A catalogue supplier of motors wants an integrated servo motor for builders of small special machines, such as feeders, indexing tables and belt drives. These customers have no room for a control cabinet, so motor, position sensing and CANopen control must come as one unit. They mostly index, hold and reverse loads at low speed, and any lost motion shows in the work. The units often stand side by side, so all wiring leaves at the rear. They run indoors and dry, at 5 to 40 °C. The machine provides the fuse, buffer capacitor, emergency stop and any brake.

The supplier turns, mills, grinds, presses, winds, welds, paints, balances and assembles electronics. It buys from casters, moulders, forges, extruders, sinterers, gear cutters, and magnet, bearing and board makers.

| Need | Target or limit |
|---|---|
| Volume | 5,000 a year |
| Works cost | at most €180 |
| Mounting | NEMA 34: 86 mm square, four 6.5 mm holes on a 69.6 mm square, pilot 73 mm by 2 mm |
| Shaft | 14 mm, 37 mm long from the flange, key 5 × 5 × 25 mm |
| Overall length, with supply and signal plugs, without cables | at most 230 mm |
| Mass | at most 5.5 kg |
| Torque | 8.8 N m holding, 9.3 N m peak |
| Duty at 40 °C | holding torque for 5 minutes, half of it without limit |
| Speed | 1,000 rpm with at least 1 N m |
| Shaft load | 220 N across, 21 mm from the flange; 65 N along, both ways |
| Supply | 12 to 48 V DC, 380 W at 48 V |
| Position | absolute within a turn, at least 4,000 counts |
| Signals | six inputs for 5 or 24 V, one analog input, two outputs; CANopen chained on RJ45 cables |
| Protection | IP20 |

## Design

**1. Torque without a gearbox**

The load case that rules is 8.8 N m at standstill, with no play. A servo with few poles gives roughly 15 kPa of shear at its air gap. In this frame that is about 4.5 N m, so it would need a gearbox, with its length, cost and backlash. I choose a two-phase hybrid stepper run in closed loop. Its teeth give about 30 kPa.

The rotor is 47.84 mm across and has 50 teeth. It is built in sets, each an axially magnetised 2 mm ring between two toothed cores. Three sets hold 83.5 mm of iron: 2π × 23.9² × 83.5 mm³ × 0.030 N/mm² = 9.0 N m. Two sets would give about 6 N m. A fourth would add 30 mm and take the unit from 207 to 237 mm, over the limit.

**2. The stator is the outer wall**

A separate 3 mm housing would shrink the stator from 86 to 80 mm. Torque goes with the square of that, so 8.8 becomes 7.6 N m. The painted edge of a 96 mm lamination stack is therefore the motor's wall, and a tube is saved. Four M4 × 120 screws clamp it between two end castings. At about 3 kN each and a friction of 0.15 at 40 mm radius they hold 72 N m, far above 9.3 N m. The corners are stepped in to clear the customer's mounting screws.

**3. Eight coils that a needle can wind**

Eight poles stand 45° apart, which is 6.25 rotor pitches, so neighbours form two phases a quarter pitch apart. Each carries 18 turns of 1.37 mm wire in nested layers of 6, 5, 4 and 3. Finished coils leave a lane of 3.1 mm for a 2.6 mm needle. Four coils in series use 17.2 m of wire: 0.0172 × 17.2 / 1.47 = 0.2 ohm. At 9.5 A, both phases lose 2 × 9.5² × 0.2 = 36 W.

**4. Holding a gap of 0.08 mm**

Stacked sheets are not true enough for this gap, so bore and rotor are ground after stacking. Each end casting has a 48 mm spigot that fits the ground bore directly. Spigot, stator face and bearing seat are turned in one chucking, coaxial within 0.015 mm.

The magnets pull an off-centre rotor sideways with an estimated 8 kN a mm, still to be tested. The shaft is therefore 19.94 mm thick under the cores. Between bearing centres 116 mm apart, and before its groove is cut, it resists with 48EI/L³ = 47 kN a mm. At 15 mm throughout it would resist with only 15, and any offset would roughly double. The shaft is stainless 303, since a magnetic steel would short-circuit the axial magnets.

**5. Belt pull and thrust**

220 N at the key's middle acts 28.5 mm ahead of the front bearing's centre. That bearing carries 220 × 144.5 / 116 = 274 N, the rear one 54 N. A 6202, rated near 7.7 kN, has ample room for the magnets' pull as well, at most 8 × 0.08 = 0.64 kN before the rotor touches.

At the key seat, an 11 mm core sees 36 MPa of torsion and 21 MPa of bending, or 65 MPa combined. Stainless 303 yields near 240. The load reverses, and the seat's corners may double the stress to 130 MPa; milled 303 endures about 180.

The front bearing sits between a lip and a circlip. The rear one slides, and a wave washer pushes it forward with 75 to 150 N. Even the lowest value exceeds the 65 N thrust, so a horizontal shaft stays against the lip. With the shaft pointing up, the 1.3 kg rotor adds 13 N, and the bearing may move 0.1 mm back onto the circlip, which then holds it.

**6. Electronics behind the motor, with no loose wire**

A controller on top would break the 86 mm outline, so it goes behind. The rear bearing shield and the electronics housing are one casting. Separate pieces would add a joint, a second casting and machining, which the cost aim speaks against.

- **Junction board:** a ring on the rear insulator joins the sixteen coil ends. Its four-pin header passes the currents through a window in the casting's web.
- **Power board:** eight 100 V MOSFETs form two full bridges. A 14-bit angle chip on the shaft's axis reads a magnet 1.2 mm away. A separate encoder would need its own housing and cable.
- **Logic board:** it stands 11 mm further back, on a 28-pin header. Four pins carry the 8 A supply, 2 A each.

Two terminal plugs and two RJ45 sockets face the rear. The power plug is rated 16 A for the 8 A that 380 W draws at 48 V. Ten signal poles serve nine signals and ground.

**7. Heat**

The body has about 0.06 m² of surface. In still air, at 10 W/m²K, it sheds 0.6 W a kelvin. Half current loses 9 W in copper and about 3 W in the controller: 20 K of rise, or 60 °C. Full current would rise 65 K, beyond the 75 °C at which a thermistor on the power board stops the drive. Between close neighbours only 0.035 m² is left, and half current gives 12 / 0.35 = 34 K, or 74 °C, too near that stop. Such rows need air gaps or a cooling mount. For five minutes, full current puts 39 W × 300 s = 12 kJ into 5 kg, about 5 K on average. Two silicone pads carry the MOSFETs' heat into the aluminium.

**8. Speed, voltage and peak torque**

9 N m from 13.4 A peak is 0.67 N m/A. At 105 rad/s the same constant gives 70 V, above the supply, so the controller weakens the field and torque falls. If control drops out at speed, that voltage feeds back. At 55 V both phases are shorted through the low MOSFETs, and a suppressor holds the rail under 74 V at 19 A meanwhile.

The 9.3 N m peak needs more than the 13.4 A that serve for holding: 13.4 × 9.3 / 9.0 = 13.8 A, and somewhat more as the teeth saturate. The controller must therefore allow 15 A for 2 seconds in every 20, within the 20 A of the phase pins; the model still lists 13.4 A. Unsaturated, that would give 9.0 × 15 / 13.4 = 10.1 N m. Even if saturation takes two thirds of the gain, 9.0 + 1.1 / 3 = 9.4 N m remain. A torque test must confirm this before release. During a burst the copper loses 36 × (15 / 13.4)² = 45 W. The suppressor may then see 15 × √2 = 21 A; its voltage there must be worked out against the 80 V that the current amplifiers bear.

The model doesn't yet have the changes to winding, phase pins and bridges that 1,000 rpm at 12 V would need.

**Making 5,000 a year**

- **Laminations:** 960,000 stator and 835,000 rotor sheets justify progressive dies. Bonding varnish replaces rivets.
- **End castings:** A380, die-cast. Milling the deep rooms from billet would not meet the cost aim. The castings need draft, and stock at the precise faces.
- **Insulators and rear cover:** moulded in flame-rated glass-filled PA6. The cover's windows come from the mould.
- **Shaft:** turned, milled, and ground between centres.
- **Magnet carrier:** turned in brass.
- **Thermal pads and label:** die-cut.
- **Circuit boards:** bare FR4 boards from a board maker, populated in-house.
- **Bought:** wire, magnets, bearings, springs, screws, standoffs, connectors and semiconductors.

**Assembly and service**

1. Bond the stator stack to height, grind its bore and paint it. Fit the insulators, wind, press in the dowel, solder the junction board and varnish.
2. Bond cores and unmagnetised rings on the shaft. Grind and wash the teeth, then magnetise; a magnetised rotor would hold the grinding dust.
3. Fit the front bearing and circlip in the shield. Press the rear bearing and this shield onto the shaft.
4. Put shim and wave washer into the rear housing, and seat it on dowel and spigot.
5. Guide the rotor in between centres, against its magnets' pull. Tighten the four long screws crosswise.
6. Glue in the encoder magnet and its carrier. Add pads, boards, standoffs and cover, then store the encoder's alignment and fit plugs, key and label.

For service, pull the plugs and take out four screws, and the cover comes off. With the standoffs out, the boards unplug. The housing comes off without unsoldering. The rotor needs the centring fixture again.

**Check against the brief**

| Target | Verdict |
|---|---|
| Cost | Not costed; prices and work times must be added up against €180 before release. The single rear casting, the stack as wall, the moulded cover and the plugged boards serve it |
| Mounting, shaft | Met, at the given sizes |
| Length | Met, 207 mm |
| Mass | Met, about 5 kg |
| 8.8 N m holding | To be tested; about 9 N m estimated at the weakest angle |
| 9.3 N m peak | To be tested; about 9.4 N m estimated at the weakest angle, in bursts of 15 A |
| Duty | To be tested. Between close neighbours, half torque without limit needs air gaps or a cooling mount. Full torque without limit needs a mount that draws heat |
| 1,000 rpm with 1 N m | To be tested at 48 V, with about 1.5 N m estimated; missed at 12 V, where 8 A gives 96 W against the 105 W needed. A question to the buyer: must this speed hold at 12 V too? Torque at speed falls about with the voltage, to 1.5 × 12 / 48 = 0.38 N m, so that would take more supply current and at most 6 turns a pole instead of 18. Holding would then need 9.5 × 18 / 6 = 28.5 A, so the phase pins, rated 20 A, and the bridges would have to grow too |
| Shaft load | Met, with 274 N on the front bearing, and thrust held by lip and circlip; with the shaft pointing up, full thrust may shift it by 0.1 mm |
| Supply | 12 to 48 V provided for; 380 W to be tested |
| Position | Met, 16,384 counts |
| Signals | Poles and sockets met; their circuits aren't in the model yet, and are to be drawn and tested |
| IP20 | Met: with plugs in, the widest opening is an RJ45 mouth of 11.9 mm, under the 12.5 mm test ball; only the bearings have shields |

The weak spots are the thin air gap, which makes every fit around it costly, and the heat. Without current only a small detent torque remains, so hanging loads need the machine's brake. Machines that lower loads or stop heavy ones also need a brake chopper at 52 V, which the brief doesn't list: can the buyer's customers provide it?

design.py (build123d, millimetres) builds the pieces and their assembly, and ends with product, the parts list, where each made piece names the folder of its shop programs. Its other words: bodies: what moves as one, the first standing still; joins: how the copies of a body hold; joints: a tree, each at 0 in the pose drawn; flexible: thin and springy; cables: drawn only; order: each copy with the way it comes from, and how far; show: about six seconds of the product at work; in_place: wound, tied or threaded where it sits; yearly: how many are made in a year; spec: the ratings, loads, sizes and flows of such a product; drives: what moves each axis; tools: tool points with their payload; tolerances: datums, sizes and fits that matter, by piece. Part 1 of 2:

FILE: design.py
"""Integrated servo motor, NEMA 34: a two-phase hybrid stepper with its encoder and controller in one body."""
import math

from build123d import *


# The motor's frame: z along the shaft and out of the flange face, y up. Corner lists are (x, y, radius).

# ---- Outside
FRAME = 86  # NEMA 34
FRONT_L, STACK_L, REAR_L, COVER_L = 19, 96, 35, 8
FLANGE_T, FLANGE_R = 8.5, 4
CHANNEL, CHANNEL_R, EDGE_R = 29.5, 5.5, 4  # the corner channels clear the mounting screws
MOUNT_PITCH, MOUNT_D = 69.6, 6.5  # NEMA 34 hole square
PILOT_D, PILOT_H = 73, 2  # NEMA 34 pilot
RECESS_D, RECESS_Z, LIP_D = 36, 0.5, 31
TIE_AT, TIE_D, TIE_HOLE = (37.5, 25), 4, 4.5
TIE_L, TIE_THREAD, TIE_DRILL, TIE_DEPTH = 120, 12, 3.3, 14.5
NOTCH_W, NOTCH_DEPTH = 9, 5
LABEL_W, LABEL_L, LABEL_T, LABEL_BACK = 28, 10, 0.1, 16
FRONT_DRAFT, REAR_DRAFT = 1.5, 0.75  # the flats of castings and cover lean for the die
HALF = FRAME / 2

# ---- Stator
SHEET_T = 0.5  # stator and cores are stacked under load to their height within 0.25, with a sheet more or less as the strip runs
POLES, POLE_W, SHOE_BACK, YOKE_IN, SLOT_MOUTH = 8, 11, 26, 38, 3.2
BORE_D, AIR_GAP = 48, 0.08  # bore and rotor are ground after stacking
POLE_TEETH, POLE_TOOTH_PITCH, STATOR_GROOVE = 6, 6.9, 1.85
SLOT_R = 0.3
LINER_T, LINER_PLAY, LINER_DRAFT, LINER_L = 0.9, 0.12, 0.5, STACK_L / 2 - 0.3
SADDLE_T, FENCE_T, FENCE_H = 1.5, 1.4, 9
LUG_Y, LUG_W, LUG_H, LUG_DRAFT, LUG_PLAY = 10, 3, 2.4, 6, 0.2  # lugs on the outer fence centre the junction board
DOWEL_AT, DOWEL_D, DOWEL_L = (22, 35.5), 3, 35  # clocks junction board and rear housing to the stack
WIRE_D, WIRE_PITCH, WIRE_BEND, WIRE_SWING = 1.37, 1.43, 2.22, 0.4  # AWG 15.5; the pitch is the wire over its enamel
LAYER_PITCH = WIRE_PITCH * math.sin(math.radians(60))  # in the slot, each layer lies in the grooves of the one before
FIRST_TURN = (28.1, POLE_W / 2 + 2.04)  # along the pole, and beside its middle
# 18 turns a pole, 0.2 ohm a phase. Finished coils leave a lane of 3.1 between them, for a needle of 2.6.
LAYERS = [(0, 1, 2, 3, 4, 5), (5.5, 4.5, 3.5, 2.5, 1.5), (2, 3, 4, 5), (5.5, 4.5, 3.5)]
TAIL = 1

# ---- Rotor
ROTOR_D, ROTOR_TEETH, ROTOR_GROOVE = BORE_D - 2 * AIR_GAP, 50, 1.95
SETS, CORE_SHEETS, LAST_SHEETS = 3, 28, 27  # the rear core is stacked last, with the sheets that bring the whole rotor to its length within 0.25
CORE_STACKS = [CORE_SHEETS] * (2 * SETS - 1) + [LAST_SHEETS]
FRONT_GAP = 1  # to the front spigot; the rotor's rear end takes the scatter, and has more room
MAGNET_D, MAGNET_BORE, MAGNET_T = 46, 20.2, 2
CORE_BORE, TAB_W, TAB_H, TAB_R, TAB_RELIEF = 20, 4, 2, 0.25, 1  # the tab runs in the shaft's groove
TOOTH_TURN = 90 / ROTOR_TEETH  # the teeth stand a quarter pitch off the tab, so that a core turned over stands half a pitch off its mate
INDEX_D, INDEX_R, INDEX_HOLES, INDEX_TURN = 4, 15.5, 2, 45  # for the pins of the loading nest, which takes a core only one way up
CORE_L = CORE_SHEETS * SHEET_T
ROTOR_L = sum(CORE_STACKS) * SHEET_T + SETS * MAGNET_T

# ---- Shaft and bearings
SHAFT_D, SHAFT_OUT, SHAFT_CHAMFER = 14, 37, 0.5
KEY_W, KEY_L, KEY_DEPTH, KEY_MID, KEY_TURN = 5, 25, 3, 21, -135  # DIN 6885 A
KEY_SEAT_W, KEY_SEAT_L = KEY_W - 0.03, KEY_L + 0.2  # P9
BEARING_BORE, BEARING_D, BEARING_W, INNER_RING_D = 15, 35, 11, 21.4  # 6202
BALL_D, BALL_CIRCLE = 6, 25.5
JOURNAL_D, SEAT_D = BEARING_BORE + 0.01, BEARING_D + 0.01  # m5 and H6
JOURNAL_BAND, SEAT_BAND, COAXIAL = [-0.003, 0.005], [-0.01, 0.006], 0.015  # 15 m5 and 35 H6 about the sizes as drawn; seat to spigot
CORE_SEAT_D, COLLAR_D, NECK_D = CORE_BORE - 0.06, 21.2, 19.6  # the cores slide on and are bonded; stiff against the magnets' side pull
TAB_SEAT_W, TAB_SEAT_FLOOR, FLARE, FLARE_L = TAB_W + 0.04, CORE_BORE / 2 - TAB_H - 0.2, 0.5, 3
RELIEF_W, RELIEF_DEPTH, LEAD_IN = 1.1, 0.2, 0.3
CIRCLIP_T, GROOVE_D, GROOVE_W = 1.5, 37, 1.6  # DIN 472 35
SHIM_T, SHIM_D = 0.3, 34.5
WASHER_BORE, WASHER_D, WASHER_T, WASHER_SPLIT = 28, SEAT_D + 0.08, 0.5, 8  # split, it springs out against its seat
WASHER_FREE, WASHER_ROOM, WASHER_PRESS = 3.5, 2, 0.2  # 75 N a mm: 75 to 150 N over the tolerances of stack and shields
CARRIER_D, CARRIER_H, STEM_D, STEM_L, STEM_PLAY = 9, 4.2, 5, 5, 0.04
SENSE_D, SENSE_T = 6, 2.5  # the encoder's magnet

# ---- Inside of the castings
STOCK, INNER_DRAFT, CAST_R = 0.5, 2.5, 1
FRONT_WALL, LIP_T = 3, 2
SPIGOT_D, SPIGOT_L, SPIGOT_RELIEF = BORE_D, 2, 0.3
SPIGOT_BAND = [-0.005, 0.023]  # a transition fit in the H6 bore: the magnets would pull any play to one side
HUB_D, HUB_DRAFT, RIB_W, MOUTH_D, MOUTH_L = 42, 1.5, 4.5, 36, 2
WEB_DEPTH, WEB_T, WEB_HOLE = 15, 3, 20
TUB_DRAFT = 2
POST_AT, POST_D, POST_H, POST_THREAD = 23, 7, 3, 3
DOWEL_HOLE, SINK, PHASE_PLAY = DOWEL_D + 0.1, 0.2, 0.7

# ---- Electronics, with the logic board's places as seen from behind
BOARD_T, BOARD_HOLE = 1.6, 3.2
RING_BORE, RING_HOLE, RING_EAR, RING_DOWEL_HOLE = 51, 1.75, 3.2, DOWEL_D + 0.4
LONG_STANDOFF, SHORT_STANDOFF, STANDOFF_AF, STUD_L = 11, 6, 5.5, 6
FET_X, FET_PITCH, FET_H = 31.5, 8, 1
PAD_W, PAD_L, PAD_T, PAD_SQUEEZE = 7, 32, 1.5, 0.35
CHIP_H = 1.1
PHASE_Y, PHASE_PITCH, PHASE_PIN, PHASE_HOLE = -34, 5.08, 1.4, 1.7
PHASE_BASE, PHASE_GRIP, PHASE_SOCKET = (18.6, 5, 2.5), 6.5, (20.4, 5.2, 7.5)
STACK_Y, STACK_PITCH, STACK_COLUMNS, STACK_HOLE, STACK_BASE = 12, 2.54, 14, 1, 2.5
POWER_PITCH, POWER_HOLE, SIGNAL_PITCH, SIGNAL_ROWS, SIGNAL_HOLE = 7.62, 1.4, 3.5, 7, 1.1
HEADER_W, HEADER_H, HEADER_WALL = 15, 9, 1
BUS_AT, BUS_SIZE = [(-8.5, -24), (10.5, -24)], (16.2, 16.5, 13)  # off centre, so that the cover passes them only one way round
BUS_PITCH, BUS_HOLE, BUS_PEG, BUS_PEG_PITCH, BUS_PEG_Y, BUS_ROW_Y = 1.27, 0.9, 3.2, 11.43, -1.8, 4.55
ADDRESS_AT, TERMINATION_AT, LAMP_AT = (29, 1), (29, -11), (-29, -5)
COVER_T, COVER_GAP, COVER_R, COVER_HOLE, COVER_SCREW_L, WINDOW_PLAY = 1.8, 0.2, 0.8, 3.4, 5, 0.4
TONGUE_Y, TONGUE_T, TONGUE_W, TONGUE_H, TONGUE_PLAY = 20, 1.2, 1.4, 2, 0.15  # eight tongues centre the cover in the housing's rim

# ---- Terminal plugs
PLUG_Y, PLUG_W, PLUG_OUT, PLUG_SPAN = 25.5, 17, 12, 34
POWER_L, SIGNAL_L = 16.2, 17.5
POWER_AT, SIGNAL_AT = ((POWER_L - PLUG_SPAN) / 2, PLUG_Y), ((PLUG_SPAN - SIGNAL_L) / 2, PLUG_Y)

# ---- Stations along the shaft
STACK_END = -FRONT_L - STACK_L
BACK = STACK_END - REAR_L - COVER_L
ROTOR_FRONT = -FRONT_L - SPIGOT_L - FRONT_GAP
FRONT_SHOULDER = -LIP_T - BEARING_W
REAR_SHOULDER = STACK_END - 3
SHAFT_END = REAR_SHOULDER - BEARING_W - 0.5
SEAT_DEPTH = STACK_END - REAR_SHOULDER + BEARING_W + SHIM_T + WASHER_ROOM
TUB_FLOOR = WEB_DEPTH + WEB_T
POST_TOP = TUB_FLOOR + POST_H
LAND_TOP = POST_TOP - FET_H - PAD_T + PAD_SQUEEZE
RING_Z = STACK_END - FENCE_H - BOARD_T
POWER_Z = STACK_END - POST_TOP - BOARD_T
LOGIC_Z = POWER_Z - LONG_STANDOFF
COVER_Z = LOGIC_Z - BOARD_T - SHORT_STANDOFF
PLUG_H = LOGIC_Z - BOARD_T - HEADER_H - BACK + PLUG_OUT


def turned(point, angle):
    """A point or corner turned about the axis."""
    c, s = math.cos(math.radians(angle)), math.sin(math.radians(angle))
    return (point[0] * c - point[1] * s, point[0] * s + point[1] * c, *point[2:])


def four(*corners):
    """The corners of one quarter, repeated round the axis."""
    return [turned(p, a) for a in range(0, 360, 90) for p in corners]


def row(count, pitch):
    return [(k - (count - 1) / 2) * pitch for k in range(count)]


def notched(half, step, edge_r, root_r):
    """A square with its corners stepped in."""
    return four((half, step, edge_r), (step, step, root_r), (step, half, edge_r))


POLE_ANGLES = [k * 360 / POLES for k in range(POLES)]
HALF_POLE = 180 / POLES
WEDGE = math.tan(math.radians(HALF_POLE))
OUTLINE = notched(HALF, CHANNEL, EDGE_R, CHANNEL_R)
COIL_ROOM = four((39.5, 16.4, 3), (26.5, 29.4, 4), (26.5, 39.5, 2.5))  # leaves a boss for each tie screw
TUB = notched(40.4, 26.9, 2.5, 8)
BOARD = notched(38, 24.5, 2, 10)
TIES = four(TIE_AT)
MOUNTS = four((MOUNT_PITCH / 2, MOUNT_PITCH / 2))
POSTS = four((POST_AT, POST_AT))
STATOR_GROOVES = [turned((BORE_D / 2, 0), a + b) for a in POLE_ANGLES for b in row(POLE_TEETH - 1, POLE_TOOTH_PITCH)]
ROTOR_GROOVES = [turned((0, ROTOR_D / 2), TOOTH_TURN + (k + 0.5) * 360 / ROTOR_TEETH) for k in range(ROTOR_TEETH)]
INDEXES = [turned((0, INDEX_R), INDEX_TURN + k * 360 / INDEX_HOLES) for k in range(INDEX_HOLES)]
TAB_ROOTS = [(x, math.sqrt((CORE_BORE / 2) ** 2 - x ** 2)) for x in row(2, TAB_W)]
TAB_TIP = [(x, CORE_BORE / 2 - TAB_H, TAB_R) for x in row(2, TAB_W)]
LUG_X = YOKE_IN - LINER_T + FENCE_T / 2
COIL_START = FIRST_TURN
COIL_FINISH = (FIRST_TURN[0] + LAYERS[-1][-1] * WIRE_PITCH, -FIRST_TURN[1] - (len(LAYERS) - 1) * LAYER_PITCH)
PHASE_PINS = [(x, 0) for x in row(4, PHASE_PITCH)]
FETS = [(side * FET_X, y) for side in (1, -1) for y in row(4, -FET_PITCH)]
FET_TURNS = [90, 90, -90, -90] * 2  # the drains face the ends of each row
STACK_PINS = [(x, y) for x in row(STACK_COLUMNS, STACK_PITCH) for y in row(2, STACK_PITCH)]
POWER_PINS = [(x, 0) for x in row(2, POWER_PITCH)]
SIGNAL_PINS = [(x, y) for y in row(2, SIGNAL_ROWS) for x in row(5, SIGNAL_PITCH)]
BUS_PINS = [(x, BUS_ROW_Y + 2 * BUS_PITCH * (k % 2)) for k, x in enumerate(row(8, BUS_PITCH))]
BUS_PEGS = [(x, BUS_PEG_Y) for x in row(2, BUS_PEG_PITCH)]
WINDOWS = [((0, PLUG_Y), PLUG_SPAN + 2 * WINDOW_PLAY, HEADER_W + 2 * WINDOW_PLAY),
           *((at, BUS_SIZE[0] + 2 * WINDOW_PLAY, BUS_SIZE[1] + 2 * WINDOW_PLAY) for at in BUS_AT), (TERMINATION_AT, 7, 4)]
WINDOW_R = 0.75
PEEPHOLES = [(ADDRESS_AT, 5), (LAMP_AT, 2.5)]

UP = (Align.CENTER, Align.CENTER, Align.MIN)
DOWN = (Align.CENTER, Align.CENTER, Align.MAX)


def shape(corners, z=0):
    """A face through corners with their radii, at height z."""
    with BuildSketch(Plane.XY.offset(z)) as sketch:
        Polygon(*[p[:2] for p in corners], align=None)
        for x, y, r in (p for p in corners if len(p) > 2):
            fillet(sketch.vertices().sort_by_distance((x, y, 0))[0], r)
    return sketch.sketch


def section(points):
    """A half section (radius, z) to revolve."""
    with BuildSketch(Plane.XZ) as sketch:
        Polygon(*points, align=None)
    return sketch.sketch


def rise(length, draft):
    return length * math.tan(math.radians(draft))


def inset(corners, by):
    """Counter-clockwise corners, moved inward."""
    moved = []
    for a, b, c in zip(corners[-1:] + corners, corners, corners[1:] + corners):
        into, out = (Vector(b[:2]) - Vector(a[:2])).normalized(), (Vector(c[:2]) - Vector(b[:2])).normalized()
        at = Vector(b[:2]) + Vector(0, 0, 1).cross(into + out) * (by / (1 + into.dot(out)))
        moved.append((at.X, at.Y, *(r - by * math.copysign(1, into.cross(out).Z) for r in b[2:])))
    return moved


def drafted(corners, start, end, draft):
    """The two ends of a prism that narrows by its draft from z = start to z = end."""
    return [shape(corners, start), shape(inset(corners, rise(abs(end - start), draft)), end)]


def octagon(apothem, z=0):
    return shape([turned((apothem, apothem * WEDGE), a) for a in POLE_ANGLES], z)


def slot_corners(inset=0):
    """The winding slot between the first two poles."""
    inner, outer, side = SHOE_BACK + inset, YOKE_IN - inset, POLE_W / 2 + inset
    return [(inner, inner * WEDGE), (inner, side), (outer, side), (outer, outer * WEDGE),
            turned((outer, -side), 2 * HALF_POLE), turned((inner, -side), 2 * HALF_POLE)]


def slot_punch():
    """The slot with its mouth, which runs into the bore."""
    middle, *corners = slot_corners()
    lip = math.hypot(*middle) - WEDGE * SLOT_MOUTH / 2
    mouth = [turned((r, side * SLOT_MOUTH / 2), HALF_POLE) for r, side in ((lip, 1), (BORE_D / 2 - 1, 1), (BORE_D / 2 - 1, -1), (lip, -1))]
    return [(*p, SLOT_R) for p in corners + mouth]


# ---------------------------------------------------------------- Stator

def make_stator_lamination():
    with BuildPart() as sheet:
        extrude(shape(OUTLINE), SHEET_T)
        Cylinder(BORE_D / 2, SHEET_T, align=UP, mode=Mode.SUBTRACT)
        for angle in POLE_ANGLES:
            extrude(shape([turned(p, angle) for p in slot_punch()]), SHEET_T, mode=Mode.SUBTRACT)
        with Locations(STATOR_GROOVES):
            Hole(STATOR_GROOVE / 2)
        with Locations(TIES):
            Hole(TIE_HOLE / 2)
        with Locations(DOWEL_AT):
            Hole(DOWEL_D / 2)
    return sheet.part


def slot_room(angle, below=LINER_L, above=FENCE_H):
    """The room that the insulator leaves for the wire; it narrows toward the middle of the stack."""
    ends = [shape([turned(p, angle) for p in slot_corners(LINER_T - rise(z, LINER_DRAFT))], z) for z in (-below, above)]
    with BuildPart() as room:
        loft(ends, ruled=True)
    return room.part


def slot_mouth(angle, z):
    """The needle's way into a slot, which widens from the stack's face to z."""
    middle = SHOE_BACK / math.cos(math.radians(HALF_POLE))
    ends = [shape([turned((middle + a, b * (SLOT_MOUTH / 2 + rise(abs(h), LINER_DRAFT))), angle + HALF_POLE) for a, b in ((-3, -1), (3, -1), (3, 1), (-3, 1))], h) for h in (0, z)]
    with BuildPart() as mouth:
        loft(ends, ruled=True)
    return mouth.part


def make_slot_insulator():
    """Eight liners reach down to the middle of the stack; saddles and fences above z = 0 carry the end turns."""
    inner, outer = SHOE_BACK + LINER_T, YOKE_IN - LINER_T
    lean = rise(FENCE_H, LINER_DRAFT)
    with BuildPart() as insulator:
        # Fences
        loft([octagon(outer + FENCE_T), octagon(outer + FENCE_T - lean, FENCE_H)], ruled=True)
        loft([octagon(outer), octagon(outer + lean, FENCE_H)], ruled=True, mode=Mode.SUBTRACT)
        loft([octagon(inner), octagon(inner - lean, FENCE_H)], ruled=True)
        loft([octagon(inner - FENCE_T), octagon(inner - FENCE_T + lean, FENCE_H)], ruled=True, mode=Mode.SUBTRACT)
        # Lugs
        with BuildSketch(Plane.XY.offset(FENCE_H)):
            with PolarLocations(0, POLES), Locations((LUG_X, LUG_Y)):
                Rectangle(FENCE_T - 2 * lean, LUG_W)
        extrude(amount=LUG_H, taper=LUG_DRAFT)
        # Saddles
        for angle in POLE_ANGLES:
            with BuildSketch(Plane.YZ.rotated((0, 0, angle)).offset(SHOE_BACK)) as saddle:
                Rectangle(POLE_W + 2 * LINER_T, SADDLE_T, align=(Align.CENTER, Align.MIN))
                fillet(saddle.vertices().group_by(Axis.Y)[-1], SADDLE_T - 0.2)
            extrude(amount=YOKE_IN - SHOE_BACK)
        # Liners
        for angle in POLE_ANGLES:
            loft([shape([turned(p, angle) for p in slot_corners(LINER_PLAY + rise(depth, LINER_DRAFT))], -depth) for depth in (0, LINER_L)], ruled=True)
            add(slot_room(angle, above=0), mode=Mode.SUBTRACT)
            add([slot_mouth(angle, FENCE_H), slot_mouth(angle, -LINER_L)], mode=Mode.SUBTRACT)
    return insulator.part


def turn_sizes(layer):
    """Half width, half length and bend radius of a turn; the layers cross each other over the pole's end."""
    return FIRST_TURN[1] + layer * LAYER_PITCH, STACK_L / 2 + WIRE_BEND + layer * WIRE_PITCH, WIRE_BEND + layer * LAYER_PITCH


def coil_corners():
    """The wire's way round one pole as corners (x, y, z, bend radius), from its start to its finish."""
    turns = [(FIRST_TURN[0] + place * WIRE_PITCH, layer) for layer, places in enumerate(LAYERS) for place in places]
    tip = -STACK_L / 2 - FENCE_H - BOARD_T - TAIL
    corners = [(*COIL_START, tip, 0)]
    for k, (x, layer) in enumerate(turns):
        y, z, r = turn_sizes(layer)
        if k:
            x0, layer0 = turns[k - 1]
            y0, z0, r0 = turn_sizes(layer0)
            corners.append((x0, -y0, -z0, r0))
            if layer > layer0:  # the wire swings out as it climbs to the next layer
                corners.append((x + WIRE_SWING, 0, -z0, r) if layer % 2 else (x0 - WIRE_SWING, 0, -z, r))
            corners.append((x, y, -z, r))
        corners += [(x, y, z, r), (x, -y, z, r)]
    return corners + [(*COIL_FINISH, tip, 0)]


def make_coil():
    corners = coil_corners()
    with BuildPart() as coil:
        with BuildLine():
            at = Vector(corners[0][:3])
            for a, b, c in zip(corners, corners[1:], corners[2:]):
                corner = Vector(b[:3])
                into, out = (corner - Vector(a[:3])).normalized(), (Vector(c[:3]) - corner).normalized()
                leg = rise(b[3], into.get_angle(out) / 2)
                Line(at, corner - into * leg)
                at = corner + out * leg
                TangentArc(corner - into * leg, at, tangent=into)
            Line(at, corners[-1][:3])
        with BuildSketch(Plane(corners[0][:3])):
            Circle(WIRE_D / 2)
        sweep()
    return coil.part


RING_HALF, EAR_X = YOKE_IN + 0.5, DOWEL_AT[0] + RING_EAR
RING = [turned((RING_HALF, RING_HALF * WEDGE, 2), a) for a in POLE_ANGLES]
RING[1:2] = [(EAR_X, RING_HALF * math.sqrt(2) - EAR_X, 2), (EAR_X, RING_HALF, RING_EAR)]


def make_junction_board():
    """Its ear slides down the dowel, and its notches settle on the insulator's lugs."""
    with BuildPart() as board:
        extrude(shape(RING), BOARD_T)
        with BuildSketch():
            with PolarLocations(0, POLES), Locations((LUG_X - FENCE_T / 2 - LUG_PLAY, -LUG_Y)):
                RectangleRounded(LUG_W, LUG_W + 2 * LUG_PLAY, 0.6, align=(Align.MIN, Align.CENTER))
        extrude(amount=BOARD_T, mode=Mode.SUBTRACT)
        Hole(RING_BORE / 2)
        with Locations(DOWEL_AT):
            Hole(RING_DOWEL_HOLE / 2)
        with Locations([turned(p, a) for a in POLE_ANGLES for p in (COIL_START, COIL_FINISH)]):
            Hole(RING_HOLE / 2)
        with Locations((0, PHASE_Y)), Locations(PHASE_PINS):
            Hole(PHASE_HOLE / 2)
    return board.part


def make_dowel():
    """Its grooved half grips in the stack; the grooves are left off"""
    return ring(DOWEL_D, 0, DOWEL_L, LEAD_IN)


# ---------------------------------------------------------------- Rotor

def make_rotor_lamination():
    with BuildPart() as sheet:
        with BuildSketch():
            Circle(ROTOR_D / 2)
            Circle(CORE_BORE / 2, mode=Mode.SUBTRACT)
            with Locations((0, CORE_BORE / 2)):
                RectangleRounded(TAB_W, 2 * TAB_H, TAB_R)
            with Locations(TAB_ROOTS):
                Circle(TAB_RELIEF / 2, mode=Mode.SUBTRACT)
            with Locations(ROTOR_GROOVES):
                Circle(ROTOR_GROOVE / 2, mode=Mode.SUBTRACT)
            with Locations(INDEXES):
                Circle(INDEX_D / 2, mode=Mode.SUBTRACT)
        extrude(amount=SHEET_T)
    return sheet.part


def ring(outside, bore, height, edge=0):
    with BuildPart() as part:
        with BuildSketch():
            Circle(outside / 2)
            if bore:
                Circle(bore / 2, mode=Mode.SUBTRACT)
        extrude(amount=height)
        if edge:
            chamfer(part.edges().filter_by(GeomType.CIRCLE), edge)
    return part.part


def make_rotor_magnet():
    return ring(MAGNET_D, MAGNET_BORE, MAGNET_T)


JOURNAL_START = -LIP_T + 0.5
ROTOR_END = ROTOR_FRONT - ROTOR_L
STEM_HOLE = STEM_L + 1.5
CENTRE_CONE = 4  # centre hole


def make_shaft():
    out, journal, collar, core, neck = SHAFT_D / 2, JOURNAL_D / 2, COLLAR_D / 2, CORE_SEAT_D / 2, NECK_D / 2
    with BuildPart() as shaft:
        revolve(section([
            (0, SHAFT_OUT), (out - SHAFT_CHAMFER, SHAFT_OUT), (out, SHAFT_OUT - SHAFT_CHAMFER), (out, JOURNAL_START),
            (journal, JOURNAL_START - SHAFT_CHAMFER), (journal, FRONT_SHOULDER),
            (collar, FRONT_SHOULDER), (collar, ROTOR_FRONT), (core, ROTOR_FRONT), (core, ROTOR_END), (neck, ROTOR_END - 1),
            (neck, REAR_SHOULDER), (journal, REAR_SHOULDER), (journal, SHAFT_END + LEAD_IN), (journal - LEAD_IN, SHAFT_END), (0, SHAFT_END)]), Axis.Z)
        # Reliefs at the shoulders
        for r, z in ((journal, FRONT_SHOULDER), (journal, REAR_SHOULDER - RELIEF_W)):
            revolve(section([(r - RELIEF_DEPTH, z), (r, z), (r, z + RELIEF_W), (r - RELIEF_DEPTH, z + RELIEF_W)]), Axis.Z, mode=Mode.SUBTRACT)
        # Centre hole in front, seat of the magnet carrier behind
        revolve(section([(0, SHAFT_OUT), (CENTRE_CONE / 2, SHAFT_OUT), (0, SHAFT_OUT - CENTRE_CONE / 2 / math.tan(math.radians(30)))]), Axis.Z, mode=Mode.SUBTRACT)
        revolve(section([(0, SHAFT_END), (STEM_D / 2 + LEAD_IN, SHAFT_END), (STEM_D / 2, SHAFT_END + LEAD_IN), (STEM_D / 2, SHAFT_END + STEM_HOLE), (0, SHAFT_END + STEM_HOLE + rise(STEM_D / 2, 31))]), Axis.Z, mode=Mode.SUBTRACT)
        # Key seat
        with BuildSketch(Plane((0, out - KEY_DEPTH, KEY_MID), x_dir=(0, 0, 1), z_dir=(0, 1, 0))):
            SlotOverall(KEY_SEAT_L, KEY_SEAT_W)
        extrude(amount=KEY_DEPTH, mode=Mode.SUBTRACT)
        # Groove for the cores' tabs, flared where they enter
        with BuildSketch(Plane((0, TAB_SEAT_FLOOR, 0), x_dir=(0, 0, 1), z_dir=(0, 1, 0))):
            SlotCenterPoint(((ROTOR_FRONT + REAR_SHOULDER) / 2, 0), (ROTOR_FRONT, 0), TAB_SEAT_W)
            side = TAB_SEAT_W / 2
            Polygon((REAR_SHOULDER, -side - FLARE), (REAR_SHOULDER + FLARE_L, -side), (REAR_SHOULDER + FLARE_L, side), (REAR_SHOULDER, side + FLARE), align=None)
        extrude(amount=collar - TAB_SEAT_FLOOR, mode=Mode.SUBTRACT)
    return shaft.part


def make_key():
    with BuildPart() as key:
        with BuildSketch():
            SlotOverall(KEY_L, KEY_W)
        extrude(amount=KEY_W)
        chamfer(key.edges().filter_by(Plane.XY), 0.25)
    return key.part


def make_inner_ring():
    with BuildPart() as inner:
        add(ring(INNER_RING_D, BEARING_BORE, BEARING_W, 0.3))
        with Locations((0, 0, BEARING_W / 2)):
            Torus(BALL_CIRCLE / 2, BALL_D / 2 + 0.01, mode=Mode.SUBTRACT)
    return inner.part


def make_outer_ring():
    """With its shields, and the row of balls that runs in the inner ring's groove."""
    with BuildPart() as outer:
        add(ring(BEARING_D, INNER_RING_D + 0.5, BEARING_W, 0.3))
        with Locations((0, 0, BEARING_W / 2)):
            Torus(BALL_CIRCLE / 2, BALL_D / 2)
    return outer.part


def make_circlip():
    with BuildPart() as clip:
        with BuildSketch():
            Circle(GROOVE_D / 2)
            with Locations((0, 0.7)):
                Circle(GROOVE_D / 2 - 2.7, mode=Mode.SUBTRACT)
            with PolarLocations(GROOVE_D / 2 - 3.2, 2, 70, 80):
                Circle(2.1)
                Circle(1, mode=Mode.SUBTRACT)
            with Locations((0, GROOVE_D / 2)):
                Rectangle(6.6, 12, mode=Mode.SUBTRACT)
        extrude(amount=CIRCLIP_T)
    return clip.part


def make_shim():
    return ring(SHIM_D, WASHER_BORE, SHIM_T)


def make_wave_washer():
    """Three waves, drawn a little higher and wider than the room that they press in. It clings in the seat, and keeps the shim there."""
    steps, height = 24, WASHER_ROOM + WASHER_PRESS - WASHER_T
    with BuildPart() as washer:
        for half in (0, 1):
            cuts = []
            for k in range(half * steps // 2, (half + 1) * steps // 2 + 1):
                z = height * (1 - math.cos(3 * k * 2 * math.pi / steps)) / 2
                cuts.append(section([(WASHER_BORE / 2, z), (WASHER_D / 2, z), (WASHER_D / 2, z + WASHER_T), (WASHER_BORE / 2, z + WASHER_T)]).rotate(Axis.Z, k * (360 - WASHER_SPLIT) / steps))
            loft(cuts)
    return washer.part


CUP_D = SENSE_D + 0.1


def make_magnet_carrier():
    stem = (STEM_D - STEM_PLAY) / 2
    with BuildPart() as carrier:
        revolve(section([(0, -STEM_L), (stem - LEAD_IN, -STEM_L), (stem, LEAD_IN - STEM_L), (stem, 0), (CARRIER_D / 2, 0),
                         (CARRIER_D / 2, CARRIER_H), (0, CARRIER_H)]), Axis.Z)
        with Locations((0, 0, CARRIER_H)):
            Hole(CUP_D / 2, SENSE_T)
        chamfer(carrier.edges().group_by(Axis.Z)[-1], LEAD_IN)
    return carrier.part


def make_encoder_magnet():
    return ring(SENSE_D, 0, SENSE_T, 0.15)


# ---------------------------------------------------------------- Castings

def floor_edges(builder, z):
    return builder.edges().filter_by_position(Axis.Z, z - 0.01, z + 0.01)


# A bearing hub as cast, with a rib under each pole; the ribs' tips become the spigot.
RIB_TIP = SPIGOT_D / 2 + 0.3
HUB = [turned(p, a) for a in POLE_ANGLES for p in ((HUB_D / 2, -RIB_W / 2, 1.8), (RIB_TIP, -RIB_W / 2, 0.5), (RIB_TIP, RIB_W / 2, 0.5), (HUB_D / 2, RIB_W / 2, 1.8),
                                                  turned((HUB_D / 2 + 1, 0, 12), HALF_POLE))]


def seat_core(mouth, floor):
    """The cored hole that leaves stock in a bearing seat."""
    r = SEAT_D / 2 - 0.3
    return section([(0, mouth), (r, mouth), (r - rise(abs(floor - mouth), HUB_DRAFT), floor), (0, floor)])


FRONT_TIP = -FRONT_L - SPIGOT_L
TIE_CORE = 3


def front_casting():
    """The die parts at the back of the flange."""
    with BuildPart() as casting:
        # Flange, skirt and pilot
        loft(drafted(four((HALF, HALF, FLANGE_R)), -FLANGE_T, STOCK, FRONT_DRAFT), ruled=True)
        loft(drafted(OUTLINE, -FLANGE_T, -FRONT_L - STOCK, FRONT_DRAFT), ruled=True)
        revolve(section([(0, STOCK), (PILOT_D / 2 + STOCK, STOCK), (PILOT_D / 2 + 0.3, PILOT_H + STOCK), (RECESS_D / 2 + 0.3, PILOT_H + STOCK), (RECESS_D / 2, RECESS_Z), (0, RECESS_Z)]), Axis.Z)
        for d in (PILOT_D + 2 * STOCK, RECESS_D):
            fillet([e for e in floor_edges(casting, STOCK).filter_by(GeomType.CIRCLE) if abs(e.radius - d / 2) < 0.01], CAST_R / 2)
        # Room for the end turns, and the hub
        loft(drafted(COIL_ROOM, -FRONT_L - STOCK, -FRONT_WALL, INNER_DRAFT), ruled=True, mode=Mode.SUBTRACT)
        loft(drafted(HUB, FRONT_TIP, -FRONT_WALL, -HUB_DRAFT), ruled=True)
        fillet(floor_edges(casting, -FRONT_WALL), CAST_R)
        revolve(seat_core(FRONT_TIP, -LIP_T - STOCK), Axis.Z, mode=Mode.SUBTRACT)
        revolve(section([(0, RECESS_Z), (LIP_D / 2 + 0.3, RECESS_Z), (LIP_D / 2, -LIP_T - STOCK), (0, -LIP_T - STOCK)]), Axis.Z, mode=Mode.SUBTRACT)
        # Notches for the tie screws' heads, and cored holes
        x, y = TIE_AT
        with Locations([(*p, 1 - FRONT_WALL) for p in four((x - 1.8, y - 1.8))]):
            Cone(NOTCH_W / 2, NOTCH_W / 2 + 0.3, NOTCH_DEPTH, align=DOWN)
        for angle in range(0, 360, 90):
            with BuildSketch(Plane.XY.offset(-NOTCH_DEPTH)):
                with Locations(turned((x + NOTCH_W / 2, y), angle)):
                    SlotCenterToCenter(NOTCH_W, NOTCH_W, rotation=angle)
            extrude(amount=NOTCH_DEPTH + STOCK, taper=-INNER_DRAFT, mode=Mode.SUBTRACT)
        with Locations([(*p, -FLANGE_T) for p in MOUNTS]):
            Cone(MOUNT_D / 2 - 0.65, MOUNT_D / 2 - 0.25, FLANGE_T + STOCK, align=UP, mode=Mode.SUBTRACT)
        with Locations([(*p, -FLANGE_T) for p in TIES]):
            Cone(TIE_CORE / 2, TIE_CORE / 2 + 0.3, FLANGE_T - NOTCH_DEPTH, align=UP, mode=Mode.SUBTRACT)
            Cone(TIE_HOLE / 2 - 0.2, TIE_CORE / 2, FRONT_L + STOCK - FLANGE_T, align=DOWN, mode=Mode.SUBTRACT)
    return casting.part


def stator_side(face, way):
    """What the lathe takes off a casting toward the stator: the face at z = face, and the spigot beyond it."""
    r, tip, relief = SPIGOT_D / 2, face + way * SPIGOT_L, face - way * SPIGOT_RELIEF
    return section([(r - LEAD_IN, tip), (r, tip - way * LEAD_IN), (r, relief), (r + 4, relief), (r + 4, face), (FRAME, face), (FRAME, tip)])


def seat(tip, way, floor):
    """A bearing seat behind its wider mouth."""
    step = tip - way * MOUTH_L
    return section([(0, tip), (MOUTH_D / 2, tip), (MOUTH_D / 2, step), (SEAT_D / 2, step - way * (MOUTH_D - SEAT_D) / 2), (SEAT_D / 2, floor), (0, floor)])


def make_front_shield():
    with BuildPart() as shield:
        add(front_casting())
        # Turned in one chucking: stator face, spigot, bearing seat and circlip groove
        revolve(stator_side(-FRONT_L, -1), Axis.Z, mode=Mode.SUBTRACT)
        revolve(seat(FRONT_TIP, -1, -LIP_T), Axis.Z, mode=Mode.SUBTRACT)
        with Locations((0, 0, FRONT_SHOULDER)):
            Cylinder(GROOVE_D / 2, GROOVE_W, align=DOWN, mode=Mode.SUBTRACT)
        # Flange face and pilot, turned on a mandrel in that seat
        r, top = PILOT_D / 2, PILOT_H + 2 * STOCK
        revolve(section([(0, PILOT_H), (r - LEAD_IN, PILOT_H), (r, PILOT_H - LEAD_IN), (r, 0), (FRAME, 0), (FRAME, top), (0, top)]), Axis.Z, mode=Mode.SUBTRACT)
        with Locations(MOUNTS):
            Hole(MOUNT_D / 2, FLANGE_T)
        with Locations(TIES):
            Hole(TIE_HOLE / 2)
    return shield.part


TIE_CORE_L, FUNNEL_D, FUNNEL_L = 11.5, 5.2, 3.5


def rear_casting():
    """Rear shield and electronics housing in one; z = 0 is the stator face, and the die parts at its stock."""
    with BuildPart() as casting:
        loft(drafted(OUTLINE, STOCK, -REAR_L, REAR_DRAFT), ruled=True)
        # Room for the end turns in front of the web, tub for the boards behind it
        loft(drafted(COIL_ROOM, STOCK, -WEB_DEPTH, INNER_DRAFT), ruled=True, mode=Mode.SUBTRACT)
        loft(drafted(TUB, -REAR_L, -TUB_FLOOR, TUB_DRAFT), ruled=True, mode=Mode.SUBTRACT)
        loft(drafted(HUB, SPIGOT_L, -WEB_DEPTH, -HUB_DRAFT), ruled=True)
        for depth in (WEB_DEPTH, TUB_FLOOR):
            fillet(floor_edges(casting, -depth), CAST_R)
        revolve(seat_core(SPIGOT_L, STOCK - SEAT_DEPTH), Axis.Z, mode=Mode.SUBTRACT)
        with Locations((0, 0, -TUB_FLOOR)):
            Cone(WEB_HOLE / 2 + 0.3, WEB_HOLE / 2, WEB_T, align=UP, mode=Mode.SUBTRACT)
        # Posts for the boards, lands for the MOSFETs
        with Locations([(*p, -TUB_FLOOR) for p in POSTS]):
            Cone(POST_D / 2, POST_D / 2 + 0.3, POST_H + STOCK, align=DOWN)
        with BuildSketch(Plane.XY.offset(-TUB_FLOOR)):
            with GridLocations(2 * FET_X, 0, 2, 1):
                RectangleRounded(PAD_W + 1, PAD_L + 1, 1.5)
        extrude(amount=TUB_FLOOR - LAND_TOP - STOCK, taper=8)
        # Window for the phase socket, and cored leads whose funnels gather the tie screws
        with BuildSketch(Plane.XY.offset(-TUB_FLOOR)):
            with Locations((0, PHASE_Y)):
                RectangleRounded(PHASE_SOCKET[0] + 2 * PHASE_PLAY, PHASE_SOCKET[1] + 2 * PHASE_PLAY, CAST_R)
        extrude(amount=WEB_T, taper=INNER_DRAFT, mode=Mode.SUBTRACT)
        with Locations([(*p, STOCK) for p in TIES]):
            Cone(TIE_CORE / 2 - 0.25, TIE_CORE / 2, TIE_CORE_L, align=DOWN, mode=Mode.SUBTRACT)
            Cone(TIE_CORE / 2 - 0.1, FUNNEL_D / 2, FUNNEL_L, align=DOWN, mode=Mode.SUBTRACT)
    return casting.part


def make_rear_housing():
    with BuildPart() as housing:
        add(rear_casting())
        # Turned in one chucking: stator face, spigot and bearing seat
        revolve(stator_side(0, 1), Axis.Z, mode=Mode.SUBTRACT)
        revolve(seat(SPIGOT_L, 1, -SEAT_DEPTH), Axis.Z, mode=Mode.SUBTRACT)
        # Posts and lands, milled to height
        with Locations([(*p, -POST_TOP) for p in POSTS]):
            Cylinder(POST_D / 2 + 1, 2 * STOCK, align=DOWN, mode=Mode.SUBTRACT)
            Hole(POST_THREAD / 2, POST_H + WEB_T)
            Cone(POST_THREAD / 2 + SINK, POST_THREAD / 2, SINK, align=UP, mode=Mode.SUBTRACT)
        with Locations((-FET_X, 0, -LAND_TOP), (FET_X, 0, -LAND_TOP)):
            Box(PAD_W + 2, PAD_L + 2, 2 * STOCK, align=DOWN, mode=Mode.SUBTRACT)
        # Threads for the tie screws, and the dowel's hole with its lead-in
        with Locations(TIES):
            Hole(TIE_D / 2, TIE_THREAD)
            Hole(TIE_DRILL / 2, TIE_DEPTH)
        with Locations((*DOWEL_AT, -WEB_DEPTH)):
            Hole(DOWEL_HOLE / 2, WEB_T)
            Cone(DOWEL_HOLE / 2, DOWEL_HOLE / 2 + 2 * SINK, 2 * SINK, align=DOWN, mode=Mode.SUBTRACT)
    return housing.part


COVER = inset(OUTLINE, rise(REAR_L + STOCK + COVER_GAP, REAR_DRAFT))
COVER_RIM = COVER_T + COVER_GAP - COVER_L


def cover_body():
    """The cover's outside, which carries the housing's flats and channels on to the back."""
    with BuildPart() as body:
        loft(drafted(COVER, COVER_RIM, COVER_T, REAR_DRAFT), ruled=True)
        fillet(floor_edges(body, COVER_T), COVER_R)
    return body.part


def make_rear_cover():
    """A moulded cap; z = 0 is the inside of its floor, which lies on the standoffs."""
    seat = TUB[0][0] - TONGUE_PLAY
    with BuildPart() as cover:
        add(cover_body())
        loft(drafted(inset(COVER, COVER_T), COVER_RIM, 0, REAR_DRAFT), ruled=True, mode=Mode.SUBTRACT)
        fillet(floor_edges(cover, 0), COVER_R / 2)
        # Ribs inside the skirt, which run on past the rim as tongues
        for angle in range(0, 360, 90):
            for y in row(2, 2 * TONGUE_Y):
                ribs = [(seat - TONGUE_W, y - TONGUE_T / 2), (seat + 1, y - TONGUE_T / 2), (seat + 1, y + TONGUE_T / 2), (seat - TONGUE_W, y + TONGUE_T / 2)]
                tongue = [(min(a, seat), b) for a, b in ribs]
                loft(drafted([turned(p, angle) for p in ribs], COVER_RIM, COVER_T / 2, -REAR_DRAFT), ruled=True)
                loft(drafted([turned(p, angle) for p in tongue], COVER_RIM, COVER_RIM - TONGUE_H, LUG_DRAFT), ruled=True)
        with BuildSketch():
            for at, length, width in WINDOWS:
                with Locations(at):
                    RectangleRounded(length, width, WINDOW_R)
            for at, d in PEEPHOLES:
                with Locations(at):
                    Circle(d / 2)
        extrude(amount=COVER_T, mode=Mode.SUBTRACT)
        with Locations(POSTS):
            Hole(COVER_HOLE / 2)
    return cover.part


def tile(length, width, height, r):
    with BuildPart() as part:
        with BuildSketch():
            RectangleRounded(length, width, r)
        extrude(amount=height)
    return part.part


def make_label():
    return tile(LABEL_W, LABEL_L, LABEL_T, 1)


def make_thermal_pad():
    return tile(PAD_W, PAD_L, PAD_T, 1)


# ---------------------------------------------------------------- Screws

def pan_screw(d, length, head_d, head_h):
    """ISO 7045."""
    with BuildPart() as screw:
        with BuildSketch(Plane.XZ):
            with BuildLine():
                Polyline((0.3 * head_d, head_h), (0, head_h), (0, -length), (0.38 * d, -length), (d / 2, 0.12 * d - length), (d / 2, 0), (head_d / 2, 0), (head_d / 2, 0.4 * head_h))
                TangentArc((head_d / 2, 0.4 * head_h), (0.3 * head_d, head_h), tangent=(0, 1))
            make_face()
        revolve(axis=Axis.Z)
        for angle in (0, 90):
            with BuildSketch(Plane.XZ.rotated((0, 0, angle))):
                Polygon((-0.5 * d, head_h + 0.1), (-0.15 * d, 0.3 * head_h), (0.15 * d, 0.3 * head_h), (0.5 * d, head_h + 0.1), align=None)
            extrude(amount=0.1 * d, both=True, mode=Mode.SUBTRACT)
    return screw.part


def make_tie_screw():
    return pan_screw(TIE_D, TIE_L, 8, 3.1)


def make_cover_screw():
    return pan_screw(POST_THREAD, COVER_SCREW_L, 5.6, 2.4)


def tapped_depth(length):
    return min(length - 1.5, STUD_L + 1)


def make_standoff(length):
    with BuildPart() as standoff:
        with BuildSketch():
            RegularPolygon(STANDOFF_AF / 2, 6, major_radius=False)
        extrude(amount=length)
        Cylinder(POST_THREAD / 2, STUD_L, align=DOWN)
        chamfer(standoff.edges().sort_by(Axis.Z)[0], LEAD_IN)
        with Locations((0, 0, length)):
            Hole(POST_THREAD / 2, tapped_depth(length))
    return standoff.part


# ---------------------------------------------------------------- Boards, and the parts that stand on them (z = 0 on the board)

def make_power_board():
    with BuildPart() as board:
        extrude(shape(BOARD), BOARD_T)
        with Locations(POSTS):
            Hole(BOARD_HOLE / 2)
        for at, pins, d in (((0, PHASE_Y), PHASE_PINS, PHASE_HOLE), ((0, STACK_Y), STACK_PINS, STACK_HOLE)):
            with Locations(at), Locations(pins):
                Hole(d / 2)
    return board.part


def make_logic_board():
    with BuildPart() as board:
        extrude(shape(BOARD), BOARD_T)
        with Locations(POSTS):
            Hole(BOARD_HOLE / 2)
        for at, pins, d in (((0, STACK_Y), STACK_PINS, STACK_HOLE), (POWER_AT, POWER_PINS, POWER_HOLE), (SIGNAL_AT, SIGNAL_PINS, SIGNAL_HOLE),
                            (BUS_AT, BUS_PINS, BUS_HOLE), (BUS_AT, BUS_PEGS, BUS_PEG)):
            with Locations(at), Locations(pins):
                Hole(d / 2)
    return board.part


def make_mosfet():
    """TDSON-8, with its drain toward +x."""
    with BuildPart() as fet:
        Box(5.9, 5.15, FET_H, align=UP)
        with GridLocations(0, 1.27, 1, 4):
            Box(6.15, 0.45, 0.25, align=UP)
    return fet.part


def make_encoder_chip():
    """TSSOP-14."""
    with BuildPart() as chip:
        Box(4.4, 5, CHIP_H, align=UP)
        with GridLocations(0, 0.65, 1, 7):
            Box(6.4, 0.25, 0.2, align=UP)
    return chip.part


PIN_TAIL = BOARD_T + 1.2


def make_phase_header():
    """It stands on the junction board, with short tails toward the end turns."""
    with BuildPart() as header:
        Box(*PHASE_BASE, align=UP)
        with Locations([(*p, -BOARD_T - TAIL) for p in PHASE_PINS]):
            Cylinder(PHASE_PIN / 2, TAIL + BOARD_T + PHASE_BASE[2] + PHASE_GRIP, align=UP)
        chamfer(header.edges().group_by(Axis.Z)[-1], LEAD_IN)
    return header.part


def make_phase_socket():
    """It reaches from the power board through the housing's web; funnels gather the pins."""
    with BuildPart() as socket:
        Box(*PHASE_SOCKET, align=UP)
        chamfer(socket.edges().group_by(Axis.Z)[-1], LEAD_IN)
        with Locations(PHASE_PINS):
            Cylinder(PHASE_PIN / 2, PIN_TAIL, align=DOWN)
        with Locations([(*p, PHASE_SOCKET[2]) for p in PHASE_PINS]):
            CounterSinkHole(PHASE_PIN / 2, PHASE_PIN, PHASE_GRIP, 90)
    return socket.part


STACK_PIN, STACK_GRIP = 0.7, 6


def make_stack_header():
    with BuildPart() as header:
        Box(STACK_COLUMNS * STACK_PITCH, 2 * STACK_PITCH, STACK_BASE, align=UP)
        with Locations([(*p, -PIN_TAIL) for p in STACK_PINS]):
            Cylinder(STACK_PIN / 2, PIN_TAIL + STACK_BASE + STACK_GRIP, align=UP)
    return header.part


def make_stack_socket():
    height = LONG_STANDOFF - STACK_BASE
    with BuildPart() as socket:
        Box(STACK_COLUMNS * STACK_PITCH, 2 * STACK_PITCH, height, align=UP)
        with Locations(STACK_PINS):
            Cylinder(STACK_PIN / 2, PIN_TAIL, align=DOWN)
        with Locations([(*p, height) for p in STACK_PINS]):
            Hole(STACK_PIN / 2, STACK_GRIP + 0.5)
    return socket.part


HEADER_FLOOR, HEADER_PIN_H, KEY_RIB = 2, 7.5, 1.5


def terminal_header(length, pins, pin_d):
    """An upright shrouded header; a rib in one wall keys the plug."""
    with BuildPart() as header:
        with BuildSketch():
            RectangleRounded(length, HEADER_W, 0.5)
        extrude(amount=HEADER_H)
        with Locations((0, 0, HEADER_FLOOR)):
            Box(length - HEADER_WALL, HEADER_W - 2 * HEADER_WALL, HEADER_H, align=UP, mode=Mode.SUBTRACT)
        with Locations((0, HEADER_W / 2 - HEADER_WALL)):
            Box(KEY_RIB, KEY_RIB, HEADER_H, align=UP)
        with Locations([(*p, -PIN_TAIL) for p in pins]):
            Cylinder(pin_d / 2, PIN_TAIL + HEADER_PIN_H, align=UP)
    return header.part


def terminal_plug(length, pins, pin_d, wire_d):
    """A push-in plug: z = 0 lies on the header's rim, and the wires enter from above, each beside its release slot."""
    nose = HEADER_H - HEADER_FLOOR - 0.3
    with BuildPart() as plug:
        Box(length, PLUG_W, PLUG_H, align=UP)
        chamfer(plug.edges().group_by(Axis.Z)[-1].filter_by(Axis.X), 0.4)
        Box(length - HEADER_WALL - 0.2, HEADER_W - 2 * HEADER_WALL - 0.2, nose, align=DOWN)
        with Locations((0, HEADER_W / 2 - HEADER_WALL)):
            Box(KEY_RIB + 0.3, KEY_RIB + 0.3, nose, align=DOWN, mode=Mode.SUBTRACT)
        with Locations([(*p, -nose) for p in pins]):
            Cylinder(pin_d / 2, HEADER_PIN_H - HEADER_FLOOR, align=UP, mode=Mode.SUBTRACT)
        with Locations([(*p, PLUG_H) for p in pins]):
            CounterSinkHole(wire_d / 2, wire_d / 2 + 0.2, 8, 90)
        with Locations([(x, y + math.copysign(wire_d / 2 + 1.6, y), PLUG_H) for x, y in pins]):
            Box(wire_d, 1.2, 3, align=DOWN, mode=Mode.SUBTRACT)
    return plug.part


def make_power_header():
    return terminal_header(POWER_L, POWER_PINS, 1.2)

def make_power_plug():
    return terminal_plug(POWER_L, POWER_PINS, 1.2, 4.2)


def make_signal_header():
    return terminal_header(SIGNAL_L, SIGNAL_PINS, 0.8)


def make_signal_plug():
    return terminal_plug(SIGNAL_L, SIGNAL_PINS, 0.8, 2.4)


def make_bus_socket():
    """RJ45, top entry: the mouth is 11.9 by 6.9 (IEC 60603-7), with steps for the latch."""
    length, width, height = BUS_SIZE
    with BuildPart() as socket:
        with BuildSketch():
            RectangleRounded(length, width, WINDOW_R)
        extrude(amount=height)
        with BuildSketch(Plane.XY.offset(height)):
            with Locations((0, 5.4)):
                for across, deep in ((11.9, 6.9), (6.2, 8.5), (4.1, 11)):
                    Rectangle(across, deep, align=(Align.CENTER, Align.MAX))
        extrude(amount=2 - height, mode=Mode.SUBTRACT)
        for pins, d in ((BUS_PINS, 0.5), (BUS_PEGS, BUS_PEG - 0.2)):
            with Locations(pins):
                Cylinder(d / 2, PIN_TAIL, align=DOWN)
    return socket.part


ADDRESS_PINS = [(x, y) for x in row(2, 8) for y in row(3, 2.54)]


def make_address_switch():
    with BuildPart() as switch:
        Box(7.2, 7.2, 3.6, align=UP)
        Cylinder(1.9, 5.5, align=UP)
        with Locations((0, 0, 5.5)):
            Box(0.7, 2.8, 1.2, align=DOWN, mode=Mode.SUBTRACT)
        with Locations(ADDRESS_PINS):
            Box(1.6, 0.6, 0.25, align=UP)
    return switch.part


def make_termination_switch():
    with BuildPart() as switch:
        Box(9.8, 4.7, 4.5, align=UP)
        Box(10.8, 0.7, 0.25, align=UP)
        with Locations((1, 0)):
            Box(1.5, 1.5, 5.8, align=UP)
    return switch.part


# ---------------------------------------------------------------- Places

AXIS = Location(Plane((0, 0, HALF), x_dir=(0, 1, 0), z_dir=(1, 0, 0)))
REARWARD = Rot(0, 180, 0)
ROTOR = AXIS * Rot(0, 0, KEY_TURN)
HOUSING = AXIS * Pos(0, 0, STACK_END)
POWER = AXIS * Pos(0, 0, POWER_Z)
LOGIC = AXIS * Pos(0, 0, LOGIC_Z) * REARWARD
LOGIC_TOP = LOGIC * Pos(0, 0, BOARD_T)
STATOR_SHEETS = round(STACK_L / SHEET_T)

# Neighbouring sets face each other with like poles; the south cores are turned over about their tabs, half a tooth from the north ones.
CORES = [(ROTOR_FRONT - k * CORE_L - (k + 1) // 2 * MAGNET_T, (k + 1) // 2 % 2) for k in range(2 * SETS)]

if __name__ == "__main__":
    stator_sheet, rotor_sheet, insulator, coil = make_stator_lamination(), make_rotor_lamination(), make_slot_insulator(), make_coil()
    magnet, inner_ring, outer_ring, tie_screw, cover_screw = make_rotor_magnet(), make_inner_ring(), make_outer_ring(), make_tie_screw(), make_cover_screw()
    mosfet, pad, bus_socket = make_mosfet(), make_thermal_pad(), make_bus_socket()
    long_standoff, short_standoff = make_standoff(LONG_STANDOFF), make_standoff(SHORT_STANDOFF)
    bearings = [AXIS * Pos(0, 0, z) for z in (FRONT_SHOULDER, REAR_SHOULDER - BEARING_W)]
    assembly = Compound(children=[
        AXIS * make_front_shield(),  # Front shield-1
        *[AXIS * Pos(0, 0, -FRONT_L - (k + 1) * SHEET_T) * stator_sheet for k in range(STATOR_SHEETS)],  # Stator lamination
        AXIS * Pos(0, 0, -FRONT_L) * insulator,  # Slot insulator-1
        HOUSING * REARWARD * insulator,  # Slot insulator-2
        *[AXIS * Pos(0, 0, -FRONT_L - STACK_L / 2) * Rot(0, 0, a) * coil for a in POLE_ANGLES],  # Coil
        AXIS * Pos(0, 0, RING_Z) * make_junction_board(),  # Junction board-1
        AXIS * Pos(0, PHASE_Y, RING_Z) * REARWARD * make_phase_header(),  # Phase header-1
        HOUSING * Pos(*DOWEL_AT, -DOWEL_L / 2) * make_dowel(),  # Dowel-1
        HOUSING * make_rear_housing(),  # Rear housing-1
        *[AXIS * Pos(*p, -NOTCH_DEPTH) * tie_screw for p in TIES],  # Tie screw
        ROTOR * make_shaft(),  # Shaft-1
        ROTOR * Location(Plane((0, SHAFT_D / 2 - KEY_DEPTH, KEY_MID), x_dir=(0, 0, 1), z_dir=(0, 1, 0))) * make_key(),  # Key-1
        *[ROTOR * Pos(0, 0, z - (k + 1 - south) * SHEET_T) * Rot(0, 180 * south, 0) * rotor_sheet for (z, south), sheets in zip(CORES, CORE_STACKS) for k in range(sheets)],  # Rotor lamination
        *[ROTOR * Pos(0, 0, z) * magnet for z, _ in CORES[1::2]],  # Rotor magnet
        *[place * inner_ring for place in bearings],  # Bearing inner ring
        *[place * outer_ring for place in bearings],  # Bearing outer ring
        AXIS * Pos(0, 0, FRONT_SHOULDER - CIRCLIP_T) * make_circlip(),  # Circlip-1
        HOUSING * Pos(0, 0, -SEAT_DEPTH) * make_shim(),  # Shim-1
        HOUSING * Pos(0, 0, SHIM_T - SEAT_DEPTH) * make_wave_washer(),  # Wave washer-1
        ROTOR * Pos(0, 0, SHAFT_END) * REARWARD * make_magnet_carrier(),  # Magnet carrier-1
        ROTOR * Pos(0, 0, SHAFT_END - CARRIER_H) * make_encoder_magnet(),  # Encoder magnet-1
        *[HOUSING * Pos(x, 0, -LAND_TOP - PAD_T) * pad for x in (FET_X, -FET_X)],  # Thermal pad
        POWER * make_power_board(),  # Power board-1
        *[POWER * Pos(*p, BOARD_T) * Rot(0, 0, a) * mosfet for p, a in zip(FETS, FET_TURNS)],  # MOSFET
        POWER * Pos(0, 0, BOARD_T) * make_encoder_chip(),  # Encoder chip-1
        POWER * Pos(0, PHASE_Y, BOARD_T) * make_phase_socket(),  # Phase socket-1
        POWER * Pos(0, STACK_Y) * REARWARD * make_stack_header(),  # Stack header-1
        *[POWER * Pos(*p) * REARWARD * long_standoff for p in POSTS],  # Long standoff
        LOGIC * make_logic_board(),  # Logic board-1
        LOGIC * Pos(0, STACK_Y) * REARWARD * make_stack_socket(),  # Stack socket-1
        LOGIC_TOP * Pos(*POWER_AT) * make_power_header(),  # Power header-1
        LOGIC_TOP * Pos(*POWER_AT, HEADER_H) * make_power_plug(),  # Power plug-1
        LOGIC_TOP * Pos(*SIGNAL_AT) * make_signal_header(),  # Signal header-1
        LOGIC_TOP * Pos(*SIGNAL_AT, HEADER_H) * make_signal_plug(),  # Signal plug-1
        *[LOGIC_TOP * Pos(*p) * bus_socket for p in BUS_AT],  # Bus socket
        LOGIC_TOP * Pos(*ADDRESS_AT) * make_address_switch(),  # Address switch-1
        LOGIC_TOP * Pos(*TERMINATION_AT) * make_termination_switch(),  # Termination switch-1
        *[LOGIC_TOP * Pos(*p) * short_standoff for p in POSTS],  # Short standoff
        AXIS * Pos(0, 0, COVER_Z) * REARWARD * make_rear_cover(),  # Rear cover-1
        *[AXIS * Pos(*p, COVER_Z - COVER_T) * REARWARD * cover_screw for p in POSTS],  # Cover screw
        HOUSING * Pos(0, HALF - rise(LABEL_BACK + STOCK, REAR_DRAFT), -LABEL_BACK) * Rot(-90 - REAR_DRAFT, 0, 0) * make_label(),  # Label-1
    ])


def copies(name, count):
    return [f"{name}-{k + 1}" for k in range(count)]


def world(x, y, z):
    return [z, x, y + HALF]


def put(names, way, travel):
    return {"put": [names] if isinstance(names, str) else names, "from": way, "travel": travel}


def standoff_threads(length):
    return [{"male": True, "d": POST_THREAD, "pitch": 0.5, "from": [0, 0, 0], "to": [0, 0, -STUD_L]},
            {"male": False, "d": POST_THREAD, "pitch": 0.5, "from": [0, 0, length], "to": [0, 0, length - tapped_depth(length)]}]


def shield_tolerances(face, way, bearing):
    """The stator face at z = face and the spigot beyond it are the datums of the bearing seat at z = bearing."""
    spigot = [SPIGOT_D / 2, 0, face + way * SPIGOT_L / 2]
    return {"datums": [[HALF - 2, 0, face], spigot],
            "features": [{"at": spigot, "size": SPIGOT_BAND}, {"at": [SEAT_D / 2, 0, bearing], "size": SEAT_BAND, "position": COAXIAL}]}


FROM_FRONT, FROM_REAR = [1, 0, 0], [-1, 0, 0]
stator_sheets, rotor_sheets = copies("Stator lamination", STATOR_SHEETS), copies("Rotor lamination", sum(CORE_STACKS))
rotor_stack = [name for k in range(2 * SETS) for name in rotor_sheets[k * CORE_SHEETS:(k + 1) * CORE_SHEETS] + [f"Rotor magnet-{k // 2 + 1}"] * (1 - k % 2)]
coils, mosfets = copies("Coil", POLES), copies("MOSFET", len(FETS))
on_logic_board = ["Power header-1", "Signal header-1", "Bus socket-1", "Bus socket-2", "Address switch-1", "Termination switch-1"]

product = {
    "name": "Integrated servo motor, NEMA 34, 8.8 N m, CANopen",
    "yearly": 5000,
    "pieces": {
        "Front shield": {"folder": "front_shield", "material": "aluminium A380", "finish": "#161616 paint"},  # flange face, pilot and seats stay bare
        "Rear housing": {"folder": "rear_housing", "material": "aluminium A380", "finish": "#161616 paint"},
        "Rear cover": {"folder": "rear_cover", "material": "PA6-GF30 V0", "finish": "#0a0a0a plastic"},
